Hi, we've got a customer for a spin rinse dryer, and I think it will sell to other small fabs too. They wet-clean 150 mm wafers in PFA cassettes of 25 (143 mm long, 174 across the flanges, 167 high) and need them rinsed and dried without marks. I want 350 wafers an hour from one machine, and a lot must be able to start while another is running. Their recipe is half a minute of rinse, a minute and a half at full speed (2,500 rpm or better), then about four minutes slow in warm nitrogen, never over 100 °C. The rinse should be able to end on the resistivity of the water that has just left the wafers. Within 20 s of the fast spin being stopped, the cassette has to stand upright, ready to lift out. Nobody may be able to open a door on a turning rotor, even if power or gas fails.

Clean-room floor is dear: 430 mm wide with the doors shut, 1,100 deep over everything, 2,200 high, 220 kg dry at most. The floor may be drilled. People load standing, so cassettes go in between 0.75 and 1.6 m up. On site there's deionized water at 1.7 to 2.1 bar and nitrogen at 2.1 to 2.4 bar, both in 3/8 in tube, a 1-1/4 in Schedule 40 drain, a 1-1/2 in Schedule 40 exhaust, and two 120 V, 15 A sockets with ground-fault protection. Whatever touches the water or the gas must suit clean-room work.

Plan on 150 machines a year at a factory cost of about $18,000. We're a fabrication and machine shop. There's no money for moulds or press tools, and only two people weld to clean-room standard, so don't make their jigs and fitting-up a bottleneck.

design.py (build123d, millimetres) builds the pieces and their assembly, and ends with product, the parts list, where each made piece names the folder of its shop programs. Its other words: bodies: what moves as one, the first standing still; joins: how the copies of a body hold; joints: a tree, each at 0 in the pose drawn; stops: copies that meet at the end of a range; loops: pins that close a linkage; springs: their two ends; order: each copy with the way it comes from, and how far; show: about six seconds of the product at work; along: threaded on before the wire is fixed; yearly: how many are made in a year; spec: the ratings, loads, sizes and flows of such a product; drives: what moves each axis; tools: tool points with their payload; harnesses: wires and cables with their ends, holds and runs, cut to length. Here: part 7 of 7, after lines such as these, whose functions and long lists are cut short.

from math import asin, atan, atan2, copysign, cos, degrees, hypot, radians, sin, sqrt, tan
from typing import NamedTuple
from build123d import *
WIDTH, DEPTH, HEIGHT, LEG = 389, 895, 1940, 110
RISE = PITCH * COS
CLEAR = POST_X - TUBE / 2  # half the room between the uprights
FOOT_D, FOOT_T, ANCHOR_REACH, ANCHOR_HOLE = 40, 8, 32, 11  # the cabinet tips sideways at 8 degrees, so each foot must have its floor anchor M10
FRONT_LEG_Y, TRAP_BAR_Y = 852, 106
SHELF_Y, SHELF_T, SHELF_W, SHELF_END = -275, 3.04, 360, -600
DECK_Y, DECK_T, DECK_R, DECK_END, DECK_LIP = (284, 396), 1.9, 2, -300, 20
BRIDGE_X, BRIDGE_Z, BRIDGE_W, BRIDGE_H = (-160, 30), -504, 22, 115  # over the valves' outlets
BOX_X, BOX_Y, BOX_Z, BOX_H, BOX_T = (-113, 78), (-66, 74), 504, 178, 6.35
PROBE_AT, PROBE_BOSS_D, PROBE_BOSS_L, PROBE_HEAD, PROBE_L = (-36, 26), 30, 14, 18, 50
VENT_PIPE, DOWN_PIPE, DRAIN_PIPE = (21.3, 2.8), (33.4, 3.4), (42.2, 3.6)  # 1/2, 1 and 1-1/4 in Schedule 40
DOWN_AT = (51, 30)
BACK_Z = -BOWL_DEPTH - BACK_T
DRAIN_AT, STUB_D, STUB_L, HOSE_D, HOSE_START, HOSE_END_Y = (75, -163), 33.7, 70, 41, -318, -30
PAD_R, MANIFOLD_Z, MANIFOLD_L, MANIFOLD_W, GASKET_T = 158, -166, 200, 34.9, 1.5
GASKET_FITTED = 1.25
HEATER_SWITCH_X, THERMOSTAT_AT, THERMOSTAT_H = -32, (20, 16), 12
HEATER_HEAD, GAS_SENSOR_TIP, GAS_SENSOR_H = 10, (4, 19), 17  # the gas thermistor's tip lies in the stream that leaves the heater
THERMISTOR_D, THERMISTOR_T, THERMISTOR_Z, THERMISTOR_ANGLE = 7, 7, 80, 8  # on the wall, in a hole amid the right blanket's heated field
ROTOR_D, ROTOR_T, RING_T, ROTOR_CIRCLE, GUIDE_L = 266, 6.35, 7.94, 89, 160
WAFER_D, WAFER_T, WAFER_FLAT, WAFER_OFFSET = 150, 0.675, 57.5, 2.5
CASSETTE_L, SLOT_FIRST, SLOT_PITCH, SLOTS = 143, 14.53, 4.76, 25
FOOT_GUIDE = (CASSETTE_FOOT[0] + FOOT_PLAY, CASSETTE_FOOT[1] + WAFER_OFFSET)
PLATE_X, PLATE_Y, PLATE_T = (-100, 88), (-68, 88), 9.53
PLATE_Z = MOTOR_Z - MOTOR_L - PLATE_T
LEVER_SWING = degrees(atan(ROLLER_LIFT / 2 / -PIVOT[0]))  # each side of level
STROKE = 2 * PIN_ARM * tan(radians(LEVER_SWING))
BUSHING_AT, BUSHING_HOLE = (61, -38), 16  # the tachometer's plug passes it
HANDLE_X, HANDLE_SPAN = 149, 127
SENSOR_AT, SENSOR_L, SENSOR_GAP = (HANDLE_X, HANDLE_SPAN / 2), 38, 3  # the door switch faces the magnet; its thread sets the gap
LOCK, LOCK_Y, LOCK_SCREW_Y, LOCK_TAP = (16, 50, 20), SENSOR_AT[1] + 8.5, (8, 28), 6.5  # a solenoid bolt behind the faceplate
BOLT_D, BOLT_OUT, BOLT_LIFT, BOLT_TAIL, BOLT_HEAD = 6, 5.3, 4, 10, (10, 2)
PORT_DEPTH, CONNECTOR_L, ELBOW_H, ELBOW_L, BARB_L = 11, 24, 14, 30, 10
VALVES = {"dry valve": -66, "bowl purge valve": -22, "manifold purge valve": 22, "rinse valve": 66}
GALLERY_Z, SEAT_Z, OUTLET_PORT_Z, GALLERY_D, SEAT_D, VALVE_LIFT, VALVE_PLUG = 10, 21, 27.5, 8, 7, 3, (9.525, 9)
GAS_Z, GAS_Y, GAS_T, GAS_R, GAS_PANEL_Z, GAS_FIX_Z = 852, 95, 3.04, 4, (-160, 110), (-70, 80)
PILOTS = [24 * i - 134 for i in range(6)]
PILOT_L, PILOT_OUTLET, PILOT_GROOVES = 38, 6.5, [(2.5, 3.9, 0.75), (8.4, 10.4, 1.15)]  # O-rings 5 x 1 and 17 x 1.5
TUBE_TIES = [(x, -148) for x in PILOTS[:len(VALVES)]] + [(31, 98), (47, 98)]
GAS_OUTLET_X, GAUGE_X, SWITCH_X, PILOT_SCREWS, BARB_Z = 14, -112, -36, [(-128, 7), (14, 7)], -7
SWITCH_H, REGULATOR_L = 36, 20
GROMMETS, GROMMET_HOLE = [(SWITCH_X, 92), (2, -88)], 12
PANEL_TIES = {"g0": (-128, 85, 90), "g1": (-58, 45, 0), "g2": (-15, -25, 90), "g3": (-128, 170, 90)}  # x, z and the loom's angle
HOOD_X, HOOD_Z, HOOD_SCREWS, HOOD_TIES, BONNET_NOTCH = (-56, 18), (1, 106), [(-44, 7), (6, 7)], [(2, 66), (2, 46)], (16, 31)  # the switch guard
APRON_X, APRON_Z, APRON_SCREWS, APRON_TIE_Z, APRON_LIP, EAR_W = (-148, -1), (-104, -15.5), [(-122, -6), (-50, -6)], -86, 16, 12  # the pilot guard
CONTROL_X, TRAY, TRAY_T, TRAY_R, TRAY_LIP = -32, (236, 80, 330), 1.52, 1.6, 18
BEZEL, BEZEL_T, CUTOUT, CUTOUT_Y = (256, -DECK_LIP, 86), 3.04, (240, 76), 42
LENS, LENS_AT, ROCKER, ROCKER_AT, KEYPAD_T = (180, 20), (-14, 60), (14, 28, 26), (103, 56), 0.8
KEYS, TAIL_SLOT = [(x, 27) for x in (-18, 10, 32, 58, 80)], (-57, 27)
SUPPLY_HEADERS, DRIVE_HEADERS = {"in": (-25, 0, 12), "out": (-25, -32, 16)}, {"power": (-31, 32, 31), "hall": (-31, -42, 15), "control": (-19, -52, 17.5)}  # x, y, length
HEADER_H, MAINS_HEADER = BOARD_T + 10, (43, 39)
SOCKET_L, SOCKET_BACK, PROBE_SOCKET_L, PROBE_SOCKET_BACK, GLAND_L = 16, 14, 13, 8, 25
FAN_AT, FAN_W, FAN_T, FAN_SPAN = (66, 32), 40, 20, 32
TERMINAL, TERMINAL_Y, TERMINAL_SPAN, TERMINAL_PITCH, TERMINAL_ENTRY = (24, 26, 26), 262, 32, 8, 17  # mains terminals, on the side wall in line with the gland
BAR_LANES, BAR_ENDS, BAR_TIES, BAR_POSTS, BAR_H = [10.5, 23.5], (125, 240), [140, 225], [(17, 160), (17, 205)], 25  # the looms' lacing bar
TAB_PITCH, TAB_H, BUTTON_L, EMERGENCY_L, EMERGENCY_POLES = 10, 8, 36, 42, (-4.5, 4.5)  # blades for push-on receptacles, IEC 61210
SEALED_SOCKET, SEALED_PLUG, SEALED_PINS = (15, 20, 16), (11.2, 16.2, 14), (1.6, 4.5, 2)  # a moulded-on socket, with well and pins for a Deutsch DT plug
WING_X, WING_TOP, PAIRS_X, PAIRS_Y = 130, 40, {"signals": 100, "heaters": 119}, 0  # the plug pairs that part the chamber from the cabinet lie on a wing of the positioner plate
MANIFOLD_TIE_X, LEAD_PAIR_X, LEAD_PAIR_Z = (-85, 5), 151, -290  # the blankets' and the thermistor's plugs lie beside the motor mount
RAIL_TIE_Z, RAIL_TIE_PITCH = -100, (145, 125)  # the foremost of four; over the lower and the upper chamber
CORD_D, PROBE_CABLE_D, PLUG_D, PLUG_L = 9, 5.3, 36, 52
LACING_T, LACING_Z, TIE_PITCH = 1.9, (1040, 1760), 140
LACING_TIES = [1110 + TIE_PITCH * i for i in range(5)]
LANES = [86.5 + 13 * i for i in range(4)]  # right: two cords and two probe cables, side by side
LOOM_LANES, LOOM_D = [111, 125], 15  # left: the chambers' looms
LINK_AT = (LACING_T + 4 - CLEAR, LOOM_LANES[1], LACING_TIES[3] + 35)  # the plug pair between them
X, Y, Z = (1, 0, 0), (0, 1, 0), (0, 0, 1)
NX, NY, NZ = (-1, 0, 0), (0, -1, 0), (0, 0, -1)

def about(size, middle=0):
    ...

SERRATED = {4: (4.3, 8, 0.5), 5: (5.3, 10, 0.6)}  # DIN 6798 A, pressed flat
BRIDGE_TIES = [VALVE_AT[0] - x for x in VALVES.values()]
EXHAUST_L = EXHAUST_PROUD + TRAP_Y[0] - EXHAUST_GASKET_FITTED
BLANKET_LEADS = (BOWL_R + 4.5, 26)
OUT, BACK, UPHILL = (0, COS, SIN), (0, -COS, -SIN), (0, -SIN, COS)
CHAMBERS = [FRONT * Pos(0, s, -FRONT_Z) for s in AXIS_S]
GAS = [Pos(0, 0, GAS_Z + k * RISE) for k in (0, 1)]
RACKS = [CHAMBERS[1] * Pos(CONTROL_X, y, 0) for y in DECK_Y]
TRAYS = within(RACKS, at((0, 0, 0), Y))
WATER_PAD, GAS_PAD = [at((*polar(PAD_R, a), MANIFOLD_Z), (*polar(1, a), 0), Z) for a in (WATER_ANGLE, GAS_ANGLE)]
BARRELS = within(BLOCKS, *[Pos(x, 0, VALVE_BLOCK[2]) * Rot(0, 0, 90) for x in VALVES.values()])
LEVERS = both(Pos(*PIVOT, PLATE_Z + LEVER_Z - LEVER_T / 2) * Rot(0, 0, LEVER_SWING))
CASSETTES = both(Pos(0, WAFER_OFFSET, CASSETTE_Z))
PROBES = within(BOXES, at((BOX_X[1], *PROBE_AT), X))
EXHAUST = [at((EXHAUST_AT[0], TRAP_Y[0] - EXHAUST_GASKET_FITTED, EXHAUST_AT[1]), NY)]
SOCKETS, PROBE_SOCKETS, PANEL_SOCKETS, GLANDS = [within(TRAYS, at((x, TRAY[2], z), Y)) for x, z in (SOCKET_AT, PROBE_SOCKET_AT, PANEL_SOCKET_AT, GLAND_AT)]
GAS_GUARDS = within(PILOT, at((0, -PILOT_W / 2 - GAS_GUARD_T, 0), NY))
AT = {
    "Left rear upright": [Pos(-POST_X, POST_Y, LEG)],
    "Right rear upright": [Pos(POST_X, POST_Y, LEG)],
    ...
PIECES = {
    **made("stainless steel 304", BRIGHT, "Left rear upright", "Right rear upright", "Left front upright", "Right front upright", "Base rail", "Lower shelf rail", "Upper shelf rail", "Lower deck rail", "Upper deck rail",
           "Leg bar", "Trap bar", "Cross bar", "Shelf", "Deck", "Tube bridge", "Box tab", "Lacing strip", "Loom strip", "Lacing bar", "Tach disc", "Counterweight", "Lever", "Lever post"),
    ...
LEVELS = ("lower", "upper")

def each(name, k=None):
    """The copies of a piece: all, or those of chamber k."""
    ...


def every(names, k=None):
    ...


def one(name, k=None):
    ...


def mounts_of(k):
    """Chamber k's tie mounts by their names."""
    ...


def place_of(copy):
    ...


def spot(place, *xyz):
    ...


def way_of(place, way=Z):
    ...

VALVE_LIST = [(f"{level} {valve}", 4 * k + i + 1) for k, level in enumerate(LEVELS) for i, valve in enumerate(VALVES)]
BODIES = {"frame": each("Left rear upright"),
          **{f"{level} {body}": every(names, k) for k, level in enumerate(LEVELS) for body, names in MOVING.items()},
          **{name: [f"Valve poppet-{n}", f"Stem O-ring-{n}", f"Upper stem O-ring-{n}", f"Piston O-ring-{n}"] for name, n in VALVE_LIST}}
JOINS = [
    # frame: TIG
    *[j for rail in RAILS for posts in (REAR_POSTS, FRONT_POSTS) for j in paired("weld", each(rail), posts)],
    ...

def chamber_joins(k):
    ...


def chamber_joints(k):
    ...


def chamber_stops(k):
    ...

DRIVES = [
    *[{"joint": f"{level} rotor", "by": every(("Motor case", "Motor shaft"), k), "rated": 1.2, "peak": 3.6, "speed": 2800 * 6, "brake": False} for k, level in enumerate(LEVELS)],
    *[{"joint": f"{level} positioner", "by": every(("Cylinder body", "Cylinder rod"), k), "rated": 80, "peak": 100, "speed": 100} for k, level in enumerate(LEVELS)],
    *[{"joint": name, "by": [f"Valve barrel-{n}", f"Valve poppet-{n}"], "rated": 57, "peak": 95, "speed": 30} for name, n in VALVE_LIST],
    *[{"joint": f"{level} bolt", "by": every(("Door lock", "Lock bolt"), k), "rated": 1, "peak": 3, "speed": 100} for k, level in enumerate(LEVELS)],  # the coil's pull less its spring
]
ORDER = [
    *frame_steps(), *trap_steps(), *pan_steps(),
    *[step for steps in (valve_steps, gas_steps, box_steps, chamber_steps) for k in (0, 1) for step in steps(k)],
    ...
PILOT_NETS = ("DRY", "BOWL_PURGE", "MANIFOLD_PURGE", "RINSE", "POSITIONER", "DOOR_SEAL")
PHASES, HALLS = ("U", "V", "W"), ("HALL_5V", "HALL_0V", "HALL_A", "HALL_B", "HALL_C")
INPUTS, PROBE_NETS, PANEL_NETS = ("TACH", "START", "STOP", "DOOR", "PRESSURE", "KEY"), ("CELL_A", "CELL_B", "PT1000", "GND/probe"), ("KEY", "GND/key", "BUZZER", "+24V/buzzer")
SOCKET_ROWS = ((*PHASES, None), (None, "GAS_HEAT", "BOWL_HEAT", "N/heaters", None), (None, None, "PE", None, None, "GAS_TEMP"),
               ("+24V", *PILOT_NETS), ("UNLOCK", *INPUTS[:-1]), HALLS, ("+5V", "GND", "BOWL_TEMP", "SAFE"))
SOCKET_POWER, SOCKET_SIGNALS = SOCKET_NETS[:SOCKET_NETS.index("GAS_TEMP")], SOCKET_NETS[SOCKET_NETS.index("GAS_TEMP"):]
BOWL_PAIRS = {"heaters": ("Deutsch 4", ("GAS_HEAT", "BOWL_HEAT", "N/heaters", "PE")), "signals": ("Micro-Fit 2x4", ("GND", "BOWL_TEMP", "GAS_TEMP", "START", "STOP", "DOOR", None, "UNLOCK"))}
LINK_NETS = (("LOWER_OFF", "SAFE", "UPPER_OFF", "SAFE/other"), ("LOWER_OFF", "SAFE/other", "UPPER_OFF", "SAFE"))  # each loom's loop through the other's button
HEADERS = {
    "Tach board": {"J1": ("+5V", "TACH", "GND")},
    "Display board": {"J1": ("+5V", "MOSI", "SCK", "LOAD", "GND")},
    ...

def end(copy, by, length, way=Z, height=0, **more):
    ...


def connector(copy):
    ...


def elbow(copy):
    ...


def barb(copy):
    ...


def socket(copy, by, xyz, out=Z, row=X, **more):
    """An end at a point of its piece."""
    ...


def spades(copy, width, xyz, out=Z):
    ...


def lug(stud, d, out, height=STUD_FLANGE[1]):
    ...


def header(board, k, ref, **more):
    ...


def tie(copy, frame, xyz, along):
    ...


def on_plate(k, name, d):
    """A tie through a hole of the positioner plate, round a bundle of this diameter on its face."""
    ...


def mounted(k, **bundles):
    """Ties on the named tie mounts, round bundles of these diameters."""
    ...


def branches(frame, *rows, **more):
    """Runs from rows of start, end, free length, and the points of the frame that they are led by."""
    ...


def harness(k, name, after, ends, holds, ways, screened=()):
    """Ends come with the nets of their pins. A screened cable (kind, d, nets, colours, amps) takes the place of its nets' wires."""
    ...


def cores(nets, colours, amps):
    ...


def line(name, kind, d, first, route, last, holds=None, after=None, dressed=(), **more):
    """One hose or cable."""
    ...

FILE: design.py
def hoses(k):
    level, (feed, water_in), (dry, purge, water_out) = LEVELS[k].title(), each("Valve elbow", k), each("Valve connector", k)

    def inside(*points):
        return [spot(CHAMBERS[k], *p) for p in points]

    def rear(*points):
        return [(x, y, z + k * RISE) for x, y, z in points]

    def hose(name, first, route, last, **holds):
        return line(f"{level} {name} hose", "white PFA hose 9.5x6.4", 9.5, first, route, last, holds, after=each("Mount screw")[-1])

    def tube(name, i, route, copy, **holds):
        guard, xy, along = ("Pilot guard", (PILOTS[i], APRON_TIE_Z), Y) if i < len(VALVES) else ("Switch guard", HOOD_TIES[i - len(VALVES)], X)
        holds |= {"guard": tie(one(guard, k), GAS_GUARDS[k], (*xy, 2.1), along), "t": tie(one("Gas panel", k), GAS[k], (TUBE_TIES[i][0], GAS_Y - 2.1, TUBE_TIES[i][1]), Z),
                  **mounted(k, **{hold: 4 for hold in mounts_of(k) if hold in route})}
        return line(f"{level} {name} tube", "black PU hose 4x2.5", 4, barb(each("Pilot barb", k)[i]), route, barb(copy), holds, each("Hinge screw", k)[0] if name == "door seal" else each("Gas guard screw")[-1])

    def valve_tube(name, i):
        x, u, y = PILOTS[i], BRIDGE_TIES[i], SHELF_Y + BRIDGE_H + DECK_T + 2.1
        return tube(name, i, [*rear((x, 30, 826), (x, 50, 794)), "guard", *rear((x, 60, 748), (x, 78, 729)), "t", *inside((u + 10, -140, -560)), "bridge", *inside((u, -190, -470))], each("Valve barb", k)[i],
                    bridge=tie(one("Tube bridge", k), CHAMBERS[k], (u, y, BRIDGE_Z), Z))

    return [
        hose("water feed", connector(one("Inlet connector", k)), [*inside((130, -215, -610), (90, -260, -586)), "s0", *inside((-43, -265, -604))], elbow(water_in), **mounted(k, s0=9.5)),
        hose("gas feed", connector(one("Gas connector", k)), rear((GAS_OUTLET_X, 80, 700)) + inside((-40, -150, -600)), elbow(feed)),
        hose("rinse", connector(water_out), inside((-131, -210, -445), (-135, -50, -440), (-130, 70, -410), (-120, 118, -345)), connector(one("Water connector", k))),
        hose("dry", connector(dry), inside((100, -240, -545), (140, -190, -540), (147, -50, -500), (142, 80, -430), (108, 148, -335)), elbow(one("Gas elbow", k))),
        hose("purge", connector(purge), [*inside((-50, -210, -445), (-92, -90, -440)), "t", *inside((-65, 150, -365), (0, 178, -220))], elbow(one("Purge elbow", k)),
             t=on_plate(k, "hose", 9.5)),
        *[valve_tube(name, i) for i, name in enumerate(VALVES)],
        tube("positioner", 4, [*rear((PILOTS[4] - 3, 32, 866), (-38, 52, 906)), "guard", *rear((17, 59, 918), (30, 78, 926)), "t", *inside((35, 225, -510))], one("Cylinder barb", k)),
        tube("door seal", 5, [*rear((PILOTS[5] - 3, 14, 862), (-22, 40, 890)), "guard", *rear((18, 60, 898), (42, 76, 910)), "t", *inside((-70, 222, -625 + 65 * k), (-132, 246, -580 + 50 * k)), "l0", "l1", "l2", "l3", *inside((-152, 205, -60))], one("Hinge barb", k)),
    ]


def laced(side, lane, d, ties):
    return {f"t{i}": {"tie": "Lacing strip-1" if side > 0 else "Loom strip-1", "at": [side * (CLEAR - LACING_T - d / 2 - 0.1), lane, LACING_TIES[i]], "along": list(Z)} for i in ties}


def on_pipe(angle, z):
    x, y = polar((DOWN_PIPE[0] + CORD_D) / 2 + 0.1, angle)
    return {"tie": "Down pipe-1", "at": [DOWN_AT[0] + x, DOWN_AT[1] + y, z], "along": list(Z)}


def taped(copy, at, along):
    return {"by": "tape", "on": copy, "at": list(at), "along": list(along)}


def mains_terminal(k, side):
    return socket(one("Mains terminal", k), "ferrule", (0, side * TERMINAL[1] / 2, TERMINAL_ENTRY), (0, side, 0), pitch=TERMINAL_PITCH)


def cord(k, lane, hank, hank_holds):
    ties = laced(1, LANES[lane], CORD_D, range(3 + k, -1, -1))
    holds = {"g": {"by": one("Cord gland", k), "at": spot(GLANDS[k], 0, 0, 10), "along": list(OUT)},
             **{name: {**hold, "after": each("Rack screw")[-1]} for name, hold in ties.items()},
             **{name: {**hold, "after": "Mains plug-1"} for name, hold in hank_holds.items()}}
    return line(f"{LEVELS[k].title()} mains cord", "black 3xAWG14 mains cable", CORD_D, mains_terminal(k, 1),
                ["g", (140, LANES[lane] + 20, 1660 + 120 * k), *ties, *hank], end(one("Mains plug", k), "mould", 0, NZ), holds, each("Terminal screw", k)[-1],
                cores=cores(("L", "N", "PE"), ("black", "white", "green-yellow"), 11.5))


PROBE_CORES = cores(PROBE_NETS, ("brown", "white", "blue", "black"), 0.01)


def probe_cable(k, lane, route):
    ties, mounts = laced(1, LANES[lane], PROBE_CABLE_D, range(4 + k)), mounted(k, **{hold: PROBE_CABLE_D for hold in mounts_of(k) if hold in route})
    return line(f"{LEVELS[k].title()} probe cable", "black 4x0.25 screened cable", PROBE_CABLE_D, end(one("Resistivity probe", k), "M12 4", PROBE_L, drawn=one("Probe plug", k)),
                [*route, *ties, (130, LANES[lane] + 20, 1660 + 120 * k)], end(one("Probe socket", k), "M12 4", PROBE_SOCKET_L), ties | mounts, dressed=["a"], cores=PROBE_CORES)


def inline(k, by, middle, out, row, mate):
    """One half of a plug pair on chamber k."""
    c = CHAMBERS[k]
    return {"by": by, "at": spot(c, *middle), "out": way_of(c, out), "row": way_of(c, row), "mates": f"{LEVELS[k].title()} {mate}"}


def tach_plug(k, out, mate):
    return inline(k, "JST SM 3", (PLATE_X[1] - 3, 30, PLATE_Z + PLATE_T + 4), out, NX, mate), HEADERS["Tach board"]["J1"]


def bowl_plugs(k, out, mate):
    return {name: (inline(k, by, (PAIRS_X[name], PAIRS_Y, PLATE_Z + PLATE_T + lift), out, X, f"{mate}.{name}"), nets) for (name, (by, nets)), lift in zip(BOWL_PAIRS.items(), (8.5, 4))}


def beside_manifold(x, z):
    return spot(GAS_PAD, x, MANIFOLD_W / 2 + 7, GASKET_FITTED + z)


class Lead(NamedTuple):
    """A unit's own wires: its piece and copy, where and how they leave it, their nets, their plug pair, and their free length."""
    piece: str
    copy: int
    start: tuple
    out: tuple
    row: tuple
    pitch: float
    nets: tuple
    plug: str
    middle: tuple
    length: float


LEADS = {
    **{f"{name} blanket": Lead("Blanket heater", i, (BLANKET_LEADS[0], 0, BLANKET_LEADS[1]), NZ, Y, 6, ("BOWL_HEAT", "N/heaters"), "Deutsch 2", (side * LEAD_PAIR_X, -46, LEAD_PAIR_Z), 45)
       for i, (name, side) in enumerate((("right", 1), ("left", -1)))},
    "thermistor": Lead("Bowl thermistor", 0, (THERMISTOR_D / 2, 0, THERMISTOR_T - 2), X, Y, 2, ("BOWL_TEMP/hot", "GND/hot"), "Micro-Fit 2x1", (LEAD_PAIR_X + 3, -4, LEAD_PAIR_Z - 10), 113),
    "door switch": Lead("Door switch", 0, (0, 0, SENSOR_L), Z, X, 2, ("LOCKED", "GND"), "JST SM 2", beside_manifold(48, 10), 62),
    "lock": Lead("Door lock", 0, (0, LOCK[2] / 2, LOCK[1] - 15), Y, X, 2, ("UNLOCK", "GND", "DOOR", "LOCKED"), "JST SM 4", beside_manifold(60, 27), 75),
}


def unit_lead(k, name):
    """It ends in a plug, so that the unit can be changed."""
    lead = LEADS[name]
    ends = {"unit": (socket(each(lead.piece, k)[lead.copy], "lead", lead.start, lead.out, lead.row, pitch=lead.pitch), lead.nets),
            "plug": (inline(k, lead.plug, lead.middle, Z, X, f"bowl loom.{name}"), lead.nets)}
    return harness(k, f"{name} lead", one("Hose clamp", k), ends, {}, branches(CHAMBERS[k], ("unit", "plug", lead.length), **({"cover": "sleeve"} if "blanket" in name else {})))


def bowl_loom(k):
    """It is laid and tested with the chamber on the bench."""
    c, (manifold, earth, bond, *_), button = CHAMBERS[k], each("Earth stud", k), (0, 0, -BUTTON_L)

    def sealed(name, z):
        return socket(one(name, k), "Deutsch 2", (0, 0, z + SEALED_SOCKET[2]))

    ends = {
        **bowl_plugs(k, NY, "chamber loom"),
        "splice": ({"by": "splice", "at": spot(c, 100, -80, -365), "along": list(OUT), "row": list(X), "pitch": 4}, ("BOWL_HEAT", "N/heaters", "GND")),
        **{name: (inline(k, lead.plug, lead.middle, NZ, X, f"{name} lead.plug"), [net.removesuffix("/hot") for net in lead.nets]) for name, lead in LEADS.items()},
        "start": (spades(one("Start button", k), 2.8, button, NZ), ("START", "GND")), "stop": (spades(one("Stop button", k), 2.8, button, NZ), ("STOP", "GND")),
        **{name: (lug(stud, 5, way_of(c * Rot(30, 0, 0), NZ)), (net,)) for name, stud, net in (("earth", earth, "PE"), ("bond", bond, "PE/manifold"))},
        "manifold": (lug(manifold, 5, BACK), ("PE/manifold",)),
        "proving": (sealed("Heater switch", SWITCH_H), ("GAS_HEAT", "GAS_PROVED")),
        "thermostat": (sealed("Gas thermostat", THERMOSTAT_H), ("GAS_PROVED", "GAS_COOL")),
        "heater": (sealed("Gas heater", HEATER_HEAD), ("GAS_COOL", "N/heaters")),
        "gas": (end(one("Gas thermistor", k), "M8 3", GAS_SENSOR_H), ("GAS_TEMP", None, "GND"))}
    holds = {"wing": on_plate(k, "bowl", 8), **{name: {"at": spot(c, *xyz), "along": list(OUT)} for name, xyz in (("z0", (44, 190, -250)), ("z1", (48, 186, -175)))},
             **mounted(k, m0=7, m1=9, m2=5, m3=5, m4=6.5, m5=5.5, m6=5.5, b0=6.5, b1=4, n0=6, n1=4.5)}
    return harness(k, "bowl loom", one("Hose clamp", k), ends, holds, [
        *branches(c, ("signals", "wing", 50), ("b0", "earth", 95, (112, -140, -175)), ("b0", "bond", 43),
                  ("m5", "thermistor", 48), ("n0", "manifold", 75), ("n1", "door switch", 50), ("n1", "lock", 46)),
        *branches(c,
                  ("heaters", "wing", 32),
                  ("wing", "splice", 110, (107, -76, -440)),
                  ("splice", "m1", 59),
                  ("splice", "m2", 135, (72, -84, -322)),
                  ("m2", "m3", 128),
                  ("m3", "left blanket", 50),
                  ("m1", "m0", 85),
                  ("m1", "m5", 48),
                  ("m5", "right blanket", 48),
                  ("m0", "m6", 62),
                  ("m0", "heater", 148, (104, 85, -340), (124, 120, -352)),
                  ("m0", "n0", 148, (112, 80, -322), (138, 104, -300)),
                  ("n0", "n1", MANIFOLD_TIE_X[1] - MANIFOLD_TIE_X[0]),
                  ("m6", "z0", 150, (76, 140, -316), (56, 175, -290)),
                  ("z0", "proving", 85, (42, 215, -215)),
                  ("z0", "z1", 77),
                  ("z1", "thermostat", 44),
                  ("z1", "gas", 115, (58, 200, -115)), cover="sleeve"),
        *branches(c,
                  ("splice", "m4", 120, (112, -105, -335), (135, -132, -328)),
                  ("m4", "b0", 97, (130, -135, -258)),
                  ("b0", "b1", 90),
                  ("b1", "stop", 95, (126, -152, -88)),
                  ("b1", "start", 130, (122, -170, -100), (138, -208, -72)), cover="spiral")])


def tach_lead(k):
    """It is laid before the guard goes on."""
    ends = {"plug": tach_plug(k, NY, "chamber loom.tach"), "board": header("Tach board", k, "J1")}
    return harness(k, "tachometer lead", one("Guard post", k), ends, {"tie": on_plate(k, "lead", 3.5)}, branches(
        CHAMBERS[k], ("plug", "tie", 21), ("tie", "board", 105, (82, -24, -450), (66, -38, -450), (*BUSHING_AT, PLATE_Z + PLATE_T / 2), (56, -36, -480)), cover="twisted"))


def chamber_loom(k):
    """From the controller's socket down the left side to the gas panel, and on to the chamber's plugs."""
    c, g, lane, mushroom = CHAMBERS[k], GAS[k], LOOM_LANES[k], one("Emergency button", k)
    lacing = laced(-1, lane, LOOM_D, ((3, 2, 1, 0), (4,))[k])
    ties = list(lacing)
    poles = {str(pin): spot(place_of(mushroom), x, y, -EMERGENCY_L) for pin, (x, y) in enumerate(((x, y) for x in EMERGENCY_POLES for y in about(TAB_PITCH)), 1)}
    ends = {
        "emergency": (socket(mushroom, "spade 2.8", (0, 0, -EMERGENCY_L), NZ, Y, pins=poles), ("+24V", LINK_NETS[k][2 * k], LINK_NETS[k][2 - 2 * k], "SAFE/other")),
        "link": ({"by": "JST SM 4", "at": list(LINK_AT), "out": list((NZ, Z)[k]), "row": list(Y), "mates": f"{LEVELS[1 - k].title()} chamber loom.link"}, LINK_NETS[k]),
        "a": (end(one("Chamber socket", k), "M23 37", SOCKET_L, amps=13, mm2=2.1, after=each("Rack screw")[-1]), SOCKET_POWER + SOCKET_SIGNALS),
        "supply": (spades(one("Pressure switch", k), 6.3, (0, 0, SWITCH_H)), ("PRESSURE", "GND")),
        **{f"v{i}": (spades(each("Pilot valve", k)[i], 2.8, (0, 0, PILOT_L)), (net, "+24V" if net == "DOOR_SEAL" else "SAFE")) for i, net in reversed([*enumerate(PILOT_NETS)])},
        **{name: (lug(stud, 4, NX, GAS_T + SERRATED[4][2]), (net,)) for name, stud, net in zip(("panel", "bond"), each("Panel earth stud", k), ("PE", "PE/motor"))},
        "motor": (socket(one("Motor case", k), "Mini-Fit 2x5", (22, 69, -95), X, Z), (*PHASES, "PE/motor", None, *HALLS)),
        **bowl_plugs(k, Y, "bowl loom"),
        "tach": tach_plug(k, Y, "tachometer lead.plug")}
    panel = {name: tie(one("Gas panel", k), g, (x, GAS_Y + GAS_T + off, z), Z if angle else X) for (name, (x, z, angle)), off in zip(PANEL_TIES.items(), (LOOM_D / 2 + 0.1, 4.7, 3.5, LOOM_D / 2 + 0.1))}
    holds = {**lacing, **panel, "plate": on_plate(k, "loom", 14), **mounted(k, r0=5.5, r1=5.5, r2=5.5, r3=5.5, u0=5.5, p0=3.5, p1=4.5, p2=6),
             **({} if k else {"pair": laced(-1, LOOM_LANES[1], 4.5, [3])["t3"]})}
    link = [("r0", "link", 95)] if k else [("t2", "pair", 150), ("pair", "link", 24)]
    return harness(k, "chamber loom", each("Mount screw")[-1], ends, holds, [
        *branches(Location(), ("a", ties[0], 295, (-110, lane + 30, 1780)) if k else ("a", ties[0], 370, (-147, lane - 2, 1625), (-105, lane + 10, 1690)), *[(a, b, TIE_PITCH) for a, b in zip(ties, ties[1:])], *link, cover="sleeve"),
        *branches(g,
                  (ties[-1], "g3", (95, 104)[k]), ("g3", "g0", 85),
                  ("g0", "plate", (275, 208)[k], (-122, 125, 38), spot(c, 94, 135, -465)),
                  ("g0", "g1", 97, (-112, 103, 52)),
                  ("g1", "supply", 110, (SWITCH_X - 8, 106, 62), (SWITCH_X, 107, 88), (SWITCH_X, GAS_Y, GROMMETS[0][1]), (SWITCH_X, 82, 84)), cover="sleeve"),
        *branches(c,
                  ("plate", "motor", 115, (84, 52, -425), (70, 62, -408)),
                  ("plate", "heaters", 70),
                  ("plate", "signals", 80), cover="sleeve"),
        *branches(g,
                  ("g1", "g2", 100, (-28, 103, 35)),
                  ("g2", "p2", 115, (-8, 106, -55), (2, 108, -82), (GROMMETS[1][0], GAS_Y, GROMMETS[1][1]), (-4, 85, -90)),
                  ("g3", "r0", 148, (-134, 125, 150)), cover="spiral"),
        *branches(g, ("g1", "panel", 85), ("g1", "bond", 80), ("p2", "p1", 48), ("p1", "p0", 48), *[(f"p{i // 2}", f"v{i}", 41, (x, 82, -84)) for i, x in enumerate(PILOTS)]),
        *branches(c,
                  *[(f"r{i}", f"r{i + 1}", RAIL_TIE_PITCH[k]) for i in range(3)],
                  ("r3", "u0", 105, (153, 254, -62)),
                  ("u0", "emergency", 145, (170, 165, -58), (158, 158, -84), (142, 168, -74)),
                  ("plate", "tach", 39), cover="spiral")],
        [("3x0.75 screened cable", 6.3, PHASES, ("brown", "black", "grey"), 5), ("5x0.14 screened cable", 4.7, HALLS, ("red", "blue", "white", "green", "yellow"), 0.03)])


def earth_strap(k):
    *_, bowl, shelf = each("Earth stud", k)
    ends = {"bowl": (lug(bowl, 5, way_of(CHAMBERS[k], NY)), ("PE",)), "shelf": (lug(shelf, 5, BACK), ("PE",))}
    return harness(k, "earth strap", each("Mount screw")[-1], ends, {}, branches(CHAMBERS[k], ("bowl", "shelf", 150, (118, -198, -250), (160, -225, -246), (168, -262, -230))))


def panel_loom(k):
    """Round the controller's side to key switch and buzzer."""
    ends = {"a": (end(one("Panel socket", k), "M12 4", PROBE_SOCKET_L, exit=list(NX), keyed="B-coded"), PANEL_NETS),
            "key": (spades(one("Key switch", k), 2.8, (0, 0, -BUTTON_L), NZ), PANEL_NETS[:2]), "buzzer": (spades(one("Buzzer", k), 2.8, (0, 0, -BUTTON_L), NZ), PANEL_NETS[2:])}
    return harness(k, "panel loom", each("Rack screw")[-1], ends, mounted(k, d0=4.5, d1=4.5), branches(
        RACKS[k],
        ("a", "d0", 145, (164, 36, -335)),
        ("d0", "d1", 150),
        ("d1", "key", 145, (160, 35, -100), (140, 60, -80), (142, 32, -55)),
        ("d1", "buzzer", 145, (176, 40, -104), (182, 78, -86), (176, 66, -55)), cover="spiral"))


SOCKET_PITCH = 4
SOCKET_PINS = [((3 - i) * SOCKET_PITCH * cos(radians(30)), (j - (len(row) - 1) / 2) * SOCKET_PITCH) for i, row in enumerate(SOCKET_ROWS) for j in range(len(row))]


def socket_rear(k, x, first, nets):
    """The chamber socket's solder cups, from pin first on."""
    pins = {str(pin): spot(SOCKETS[k], *SOCKET_PINS[pin - 1], -SOCKET_BACK) for pin, net in enumerate(nets, first) if net}
    return socket(one("Chamber socket", k), "solder", (x, 0, -SOCKET_BACK), NZ, pins=pins), (None,) * (first - 1) + nets


def unit_plug(name, k, by, place):
    return socket(one(name, k), by, (*place[:2], HEADER_H), row=Y)


def bar_ties(k, lane, d):
    return {f"t{i}": tie(one("Lacing bar", k), TRAYS[k], (BAR_LANES[lane], y, BAR_H + LACING_T + d / 2), Y) for i, y in enumerate(BAR_TIES[::-1])}


def power_loom(k):
    cord_stud, loom_stud, _ = each("Tray earth stud", k)
    ends = {"mains": (mains_terminal(k, -1), ("L", "N", "PE/cord")), "bond": (lug(cord_stud, 4, BACK, TRAY_T), ("PE/cord",)),
            "rocker": (spades(one("Rocker breaker", k), 6.3, (0, 0, -ROCKER[2]), NZ), ("L", "L_ON")), "relays": header("Relay board", k, "J1"),
            "supply": (unit_plug("Power supply", k, "JST VH 3", SUPPLY_HEADERS["in"]), ("L_SUPPLY", None, "N/supply")),
            "a": socket_rear(k, 8, 1, SOCKET_POWER), "earth": (lug(loom_stud, 4, OUT, TRAY_T), ("PE",)),
            "drive": (unit_plug("Motor drive", k, "pluggable 5.08 6", DRIVE_HEADERS["power"]), ("L_DRIVE", "N/drive", "PE", *PHASES))}
    holds = {"y": {"at": spot(TRAYS[k], 24, 290, 56), "along": list(OUT)}, **bar_ties(k, 1, 10.5)}
    return harness(k, "power loom", one("Rocker breaker", k), ends, holds, branches(
        TRAYS[k],
        ("a", "y", 27),
        ("y", "relays", 75, (14, 270, 64), (-8, 267, 60)),
        ("y", "drive", 60, (34, 268, 57), (43, 260, 44)),
        ("y", "mains", 180, (14, 250, 64), (-40, 222, 64), (-82, 225, 60)),
        ("mains", "bond", 61),
        ("y", "earth", 100, (28, 268, 40), (21, 270, 10)),
        ("y", "t0", 75),
        ("t0", "t1", 85),
        ("t1", "supply", 75, (35, 116, 38), (52, 99, 40)),
        ("t1", "rocker", 150, (40, 105, 55), (85, 70, 58), (102, 50, 56))))


def bezel_strap(k):
    """The anodised bezel carries the rocker breaker, and is bonded to the tray."""
    ends = {"tray": (lug(each("Tray earth stud", k)[-1], 4, NX, TRAY_T), ("PE",)), "bezel": (lug(one("Bezel earth stud", k), 4, X, BEZEL_T + SERRATED[4][2]), ("PE",))}
    return harness(k, "bezel strap", one("Rocker breaker", k), ends, {}, branches(TRAYS[k], ("tray", "bezel", 80)))


def signal_loom(k):
    ends = {"a": socket_rear(k, -4, len(SOCKET_POWER) + 1, SOCKET_SIGNALS), "panel": (socket(one("Panel socket", k), "solder", (0, 0, -PROBE_SOCKET_BACK), NZ, pitch=2.5), PANEL_NETS),
            "fan": (socket(one("Fan", k), "lead", (-FAN_W / 2, -11, FAN_T / 2), NX, Z, pitch=2), ("+24V/fan", "GND/fan")),
            "valves": header("Relay board", k, "J4"), "coils": header("Relay board", k, "J2", keyed="blue housing"),
            "logic": header("Logic board", k, "J1", keyed="red housing"), "inputs": header("Logic board", k, "J2"), "commands": header("Logic board", k, "J3"),
            "hall": (unit_plug("Motor drive", k, "JST XH 5", DRIVE_HEADERS["hall"]), HALLS),
            "control": (unit_plug("Motor drive", k, "JST XH 6", DRIVE_HEADERS["control"]), HEADERS["Logic board"]["J3"]),
            "output": (unit_plug("Power supply", k, "JST VH 4", SUPPLY_HEADERS["out"]), ("+5V_IN", "GND/logic", "GND/relays", "+24V_IN"))}
    return harness(k, "signal loom", one("Rocker breaker", k), ends, bar_ties(k, 0, 10), branches(
        TRAYS[k],
        ("a", "t0", 100, (11, 288, 42), (10, 255, 33)),
        ("t0", "panel", 175, (12, 255, 24), (30, 284, 22), (60, 299, 36), (96, 302, 56)),
        ("t0", "fan", 125, (6, 255, 24), (8, 290, 20), (28, 314, 21)),
        ("t0", "valves", 70, (4, 203, 44), (-10, 190, 44)),
        ("t0", "hall", 80, (22, 205, 46), (41, 188, 40)),
        ("t0", "control", 110, (22, 198, 52), (52, 178, 44)),
        ("t0", "t1", 85),
        ("t1", "coils", 65, (4, 158, 42), (-15, 166, 42)),
        ("t1", "inputs", 70, (4, 115, 39), (-9, 100, 34)),
        ("t1", "commands", 95, (8, 100, 38), (-7, 72, 35)),
        ("t1", "logic", 120, (13, 90, 38), (-7, 53, 42)),
        ("t1", "output", 115, (22, 100, 42), (50, 68, 42))))


def controller_cables(k):
    def cable(name, first, last, *rows, holds=None, **kind):
        return {"name": f"{LEVELS[k].title()} {name}", "after": one("Rocker breaker", k), "ends": {"a": first, "b": last}, "holds": holds or {},
                "runs": branches(TRAYS[k], *rows), "cables": [{"from": "a", "to": "b", **kind}]}

    def logic(ref, **more):
        return header("Logic board", k, ref, **more)[0]

    return [
        cable("relay ribbon", logic("J5", exit=list(BACK)), header("Relay board", k, "J3", exit=list(OUT))[0], ("a", "b", 39, (-67, 151, 30)), kind="ribbon 14-way", amps=0.02),
        cable("keypad tail", socket(one("Keypad", k), "lead", (*TAIL_SLOT, 0), NZ), logic("J7"), ("a", "b", 45, (TAIL_SLOT[0], 16, 22)), kind="FFC 6-way 1.0 pitch", amps=0.001),
        cable("probe lead", socket(one("Probe socket", k), "solder", (0, 0, -PROBE_SOCKET_BACK), NZ, pitch=2.5), logic("J4"), ("a", "w0", 137, (-64, 270, 70), (-96, 232, 73)), ("w0", "b", 122, (-102, 132, 56)),
              holds=mounted(k, w0=4.4), kind="4x0.14 screened cable", d=4.4, cores=PROBE_CORES),
        harness(k, "display lead", one("Rocker breaker", k), {"logic": header("Logic board", k, "J6"), "display": header("Display board", k, "J1")}, {},
                branches(TRAYS[k], ("logic", "display", 80, (-103, 58, 54))))]


LENGTHS = {
    "Lower water feed hose": [255, 146], "Lower gas feed hose": [325], "Lower rinse hose": [510], "Lower dry hose": [635], "Lower purge hose": [335, 485], "Lower positioner tube": [130, 80, 260], "Lower door seal tube": [105, 97, 220, *[RAIL_TIE_PITCH[0]] * 3, 150],
    "Upper water feed hose": [180, 146], "Upper gas feed hose": [270], "Upper rinse hose": [510], "Upper dry hose": [635], "Upper purge hose": [335, 485], "Upper positioner tube": [130, 80, 200], "Upper door seal tube": [105, 97, 230, *[RAIL_TIE_PITCH[1]] * 3, 150],
    **{f"{level} {valve} tube": [115, 77, first + 18 * i, 125] for level, first in (("Lower", 275), ("Upper", 228)) for i, valve in enumerate(VALVES)},
    "Lower mains cord": [59, 350, *[TIE_PITCH] * 3, 405, 385, 270], "Upper mains cord": [59, 325, *[TIE_PITCH] * 4, 370, 250, 220, 320, 300],
    "Lower probe cable": [335, 130, 215, *[TIE_PITCH] * 3, 290], "Upper probe cable": [336, *[TIE_PITCH] * 4, 265],
}

HARNESSES = [
    *[item for k in (0, 1) for item in (*hoses(k), chamber_loom(k), bowl_loom(k), *[unit_lead(k, name) for name in LEADS], tach_lead(k), earth_strap(k),
                                        panel_loom(k), power_loom(k), bezel_strap(k), signal_loom(k), *controller_cables(k))],
    cord(0, 1, [(148, 104, 950), (138, 100, 870), (112, 72, 828), (80, 42, 850), "p0", (80, 48, 945), (105, 62, 1000), (138, 35, 1022), (125, -8, 1000), (88, 0, 960), "p1",
                (86, 45, 872), (120, 58, 862), (140, 20, 858), (118, -12, 848)], {"p0": on_pipe(20, 885), "p1": on_pipe(-10, 888)}),
    cord(1, 0, [(138, 78, 960), (128, 45, 880), (102, 14, 856), (68, 6, 868), "p0", (66, -8, 955), (98, -16, 1012), (136, -14, 1040), "up", (140, -8, 1162), (120, -14, 1206), (98, -36, 1216), "down",
                (96, -64, 1110), (112, -62, 1060), (88, -30, 1000), (68, 8, 935), "p1", (80, 30, 848), (70, 60, 818), (36, 62, 806), (20, 30, 825)],
         {"p0": on_pipe(-75, 895), "up": taped("Upper rear panel-1", (151, -CORD_D / 2 - 0.1, 1100), Z),
          "down": taped("Box probe end-2", (BOX_X[1] + CORD_D / 2 + 0.1, -56, 1160), Z), "p1": on_pipe(-38, 886)}),
    probe_cable(0, 3, [(162, -35, 537), (184, -31, 572), (180, -27, 622), (171, -14, 680), (155, -6, 726), (150, 30, 740), (166, 42, 765), "c0", "c1", (152, 100, 1000)]),
    probe_cable(1, 2, [(160, -36, 1066), (158, -28, 1020), (148, 10, 975), (148, 80, 985)]),
]


# ================================================================ ratings
WATER_BAR, GAS_BAR = 2.1, 2.4
MATES = [
    ["Wafer-1", "wafer 150"], *[[copy, "wafer slots 150"] for copy in each("Cassette")],
    *[[copy, "3/8 in tube fitting", connector(copy)["at"], connector(copy)["out"]] for copy in each("Water inlet")],
    *[[copy, "3/8 in tube fitting", elbow(copy)["at"], elbow(copy)["out"]] for copy in each("Gas inlet")],
    *[[copy, "G1/2", spot(place), way_of(place)] for copy, place in zip(each("Probe boss"), PROBES)],
    ["Outlet pipe-1", "1-1/4 in Schedule 40 spigot", spot(AT["Outlet pipe"][0]), list(NZ)],
    ["Pan drain-1", "1/2 in Schedule 40 spigot", spot(AT["Pan drain"][0]), list(NZ)],
    ["Exhaust fitting-1", "1-1/2 in Schedule 40 socket", spot(EXHAUST[0], 0, 0, EXHAUST_L), list(NY)],
]
WETTED = ("Water inlet", "Inlet block", "Inlet connector", "Valve block", "Valve barrel", "Valve poppet", "Valve plug", "Valve elbow", "Valve connector", "Check valve", "Stem O-ring", "Nose O-ring",
          "Water connector", "Water manifold", "Water nozzle", "Swirl disc", "Gas manifold", "Gas nozzle", "Heater switch", "Gas thermistor", "Manifold gasket", "Manifold pad", "Purge boss", "Bowl wall", "Bowl back", "Trough", "Drain stub",
          "Window", "Door seal", "Seal housing", "Housing O-ring", "Bowl seal", "Drive plate", "Hub O-ring", "Shaft cap", "Shaft screw", "Rotor plate", "Rotor ring", "Rotor washer", "Rotor bolt",
          "Cassette guide", "Side bar", "Retaining rod", "Rod sleeve", "Rod screw", "Ring screw", "Stop pin")


def chamber_flows(k):
    """Through each valve, from the block's feed to the connector of its hose; and the waste, from the bowl to the drain."""
    (gas, water), (dry, purge, rinse) = each("Valve elbow", k), each("Valve connector", k)
    ways = zip(VALVES, (gas, gas, gas, water), (dry, purge, rinse, rinse))
    return [*[{"of": "water" if feed == water else "nitrogen", "bar": WATER_BAR if feed == water else GAS_BAR, "bore": 2.5,
               "in": spot(place_of(feed), ELBOW_L - 2, 0, ELBOW_H), "out": spot(place_of(outlet), 0, 0, CONNECTOR_L - 2),
               "open": {f"{LEVELS[k]} {valve}": VALVE_LIFT}, "shut": {f"{LEVELS[k]} {valve}": 0}} for valve, feed, outlet in ways],
            {"of": "water", "bar": 0, "in": spot(CHAMBERS[k], *DRAIN_AT, BACK_Z), "out": spot(AT["Outlet pipe"][0], 0, 0, 2), "bore": 2.5}]


def chamber_loads(k):
    """The motor's peak; the whirl of a cassette with one wafer at full speed; a hand leaning on the door; the supplies."""
    return [{"joint": f"{LEVELS[k]} rotor", "newton_metres": 3.6},
            {"on": one("Rotor ring", k), "newtons": 270, "way": way_of(CHAMBERS[k], NY), "at": spot(AT["Rotor ring"][k], 0, FOOT_GUIDE[1], RING_T / 2)},
            {"on": one("Handle", k), "newtons": 100, "way": list(NZ), "at": spot(AT["Handle"][k], 0, HANDLE_SPAN / 2, 10)},
            {"in": one("Valve block", k), "bar": GAS_BAR}, {"in": one("Water manifold", k), "bar": WATER_BAR}]


def cycle(seconds, **moves):
    """A step of the cycle, in both chambers at once."""
    return {"move": {f"{level} {joint.replace('_', ' ')}": value for level in LEVELS for joint, value in moves.items()}, "seconds": seconds, "steady": "rotor" in moves}


product = {
    "name": "Stacked spin rinse dryer",
    "yearly": 150,
    "pieces": PIECES,
    "bodies": BODIES,
    "joins": JOINS + chamber_joins(0) + chamber_joins(1),
    "joints": chamber_joints(0) + chamber_joints(1) + [
        {"name": name, "type": "slide", "on": "frame", "moves": name, "at": spot(BARRELS[n - 1]), "axis": list(UPHILL), "range": [0, VALVE_LIFT]} for name, n in VALVE_LIST],
    "stops": chamber_stops(0) + chamber_stops(1) + [
        {"joint": name, "at": lift, "between": [f"Valve poppet-{n}", other]} for name, n in VALVE_LIST for lift, other in ((0, f"Valve block-{(n + 3) // 4}"), (VALVE_LIFT, f"Valve cap-{n}"))],
    "loops": [{"type": "slot", "between": [f"{level} lever", f"{level} positioner"], "at": spot(AT["Clevis"][k]), "axis": list(OUT), "along": way_of(LEVERS[k], X)} for k, level in enumerate(LEVELS)],
    "springs": [{"copy": f"Valve spring-{n}", "from": [name, spot(AT["Valve spring"][n - 1])], "to": ["frame", spot(AT["Valve cap"][n - 1])]} for name, n in VALVE_LIST],
    "drives": DRIVES,
    "tools": [{"on": one("Rotor plate", k), "at": spot(CASSETTES[k], 0, 0, CASSETTE_L / 2), "payload_kg": 1.4} for k in (0, 1)],
    "harnesses": HARNESSES,
    "order": ORDER,
    "show": [
        cycle(0.2, bolt=BOLT_LIFT), cycle(0.8, door=120), cycle(0.5, cassette=260), cycle(0.5, cassette=0), cycle(0.6, door=0), cycle(0.2, bolt=0, bowl_purge_valve=VALVE_LIFT),
        cycle(0.8, rinse_valve=VALVE_LIFT, rotor=360), cycle(0.3, rinse_valve=0, rotor=480),
        cycle(0.3, manifold_purge_valve=VALVE_LIFT, rotor=600),
        cycle(1, manifold_purge_valve=0, bowl_purge_valve=0, dry_valve=VALVE_LIFT, rotor=1440),
        cycle(0.5, dry_valve=0, positioner=STROKE),
    ],
    "spec": {
        "size": [WIDTH, FRONT_LEG_Y + ANCHOR_REACH + FOOT_D / 2 - BOX_Y[0], HEIGHT],
        "grams": 180000,
        "wafer": WAFER_D, "rpm": 2800, "bar": GAS_BAR, "range_c": [20, 90],
        "volts": 120, "watts": 2 * (40 + 375 + 375 + 2 * 290),  # the sum of two supplies, each with its own cord
        "mates": MATES, "wetted": every(WETTED), "meets": ["DI water", "N2"],
        "hot": {copy: degrees_c for name, degrees_c in (("Gas heater", 90), ("Blanket heater", 82)) for copy in each(name)},  # at their thermostats; the gas heater's sheath runs hotter
        "flows": chamber_flows(0) + chamber_flows(1),
        "work": [{"drive": f"{level} positioner", "by": "fluid", "out": f"{level} lever", "travel": 2 * LEVER_SWING, "newtons": 6000, "rated": 80} for level in LEVELS],
        "loads": [load for k in (0, 1) for load in chamber_loads(k)],
    },
}
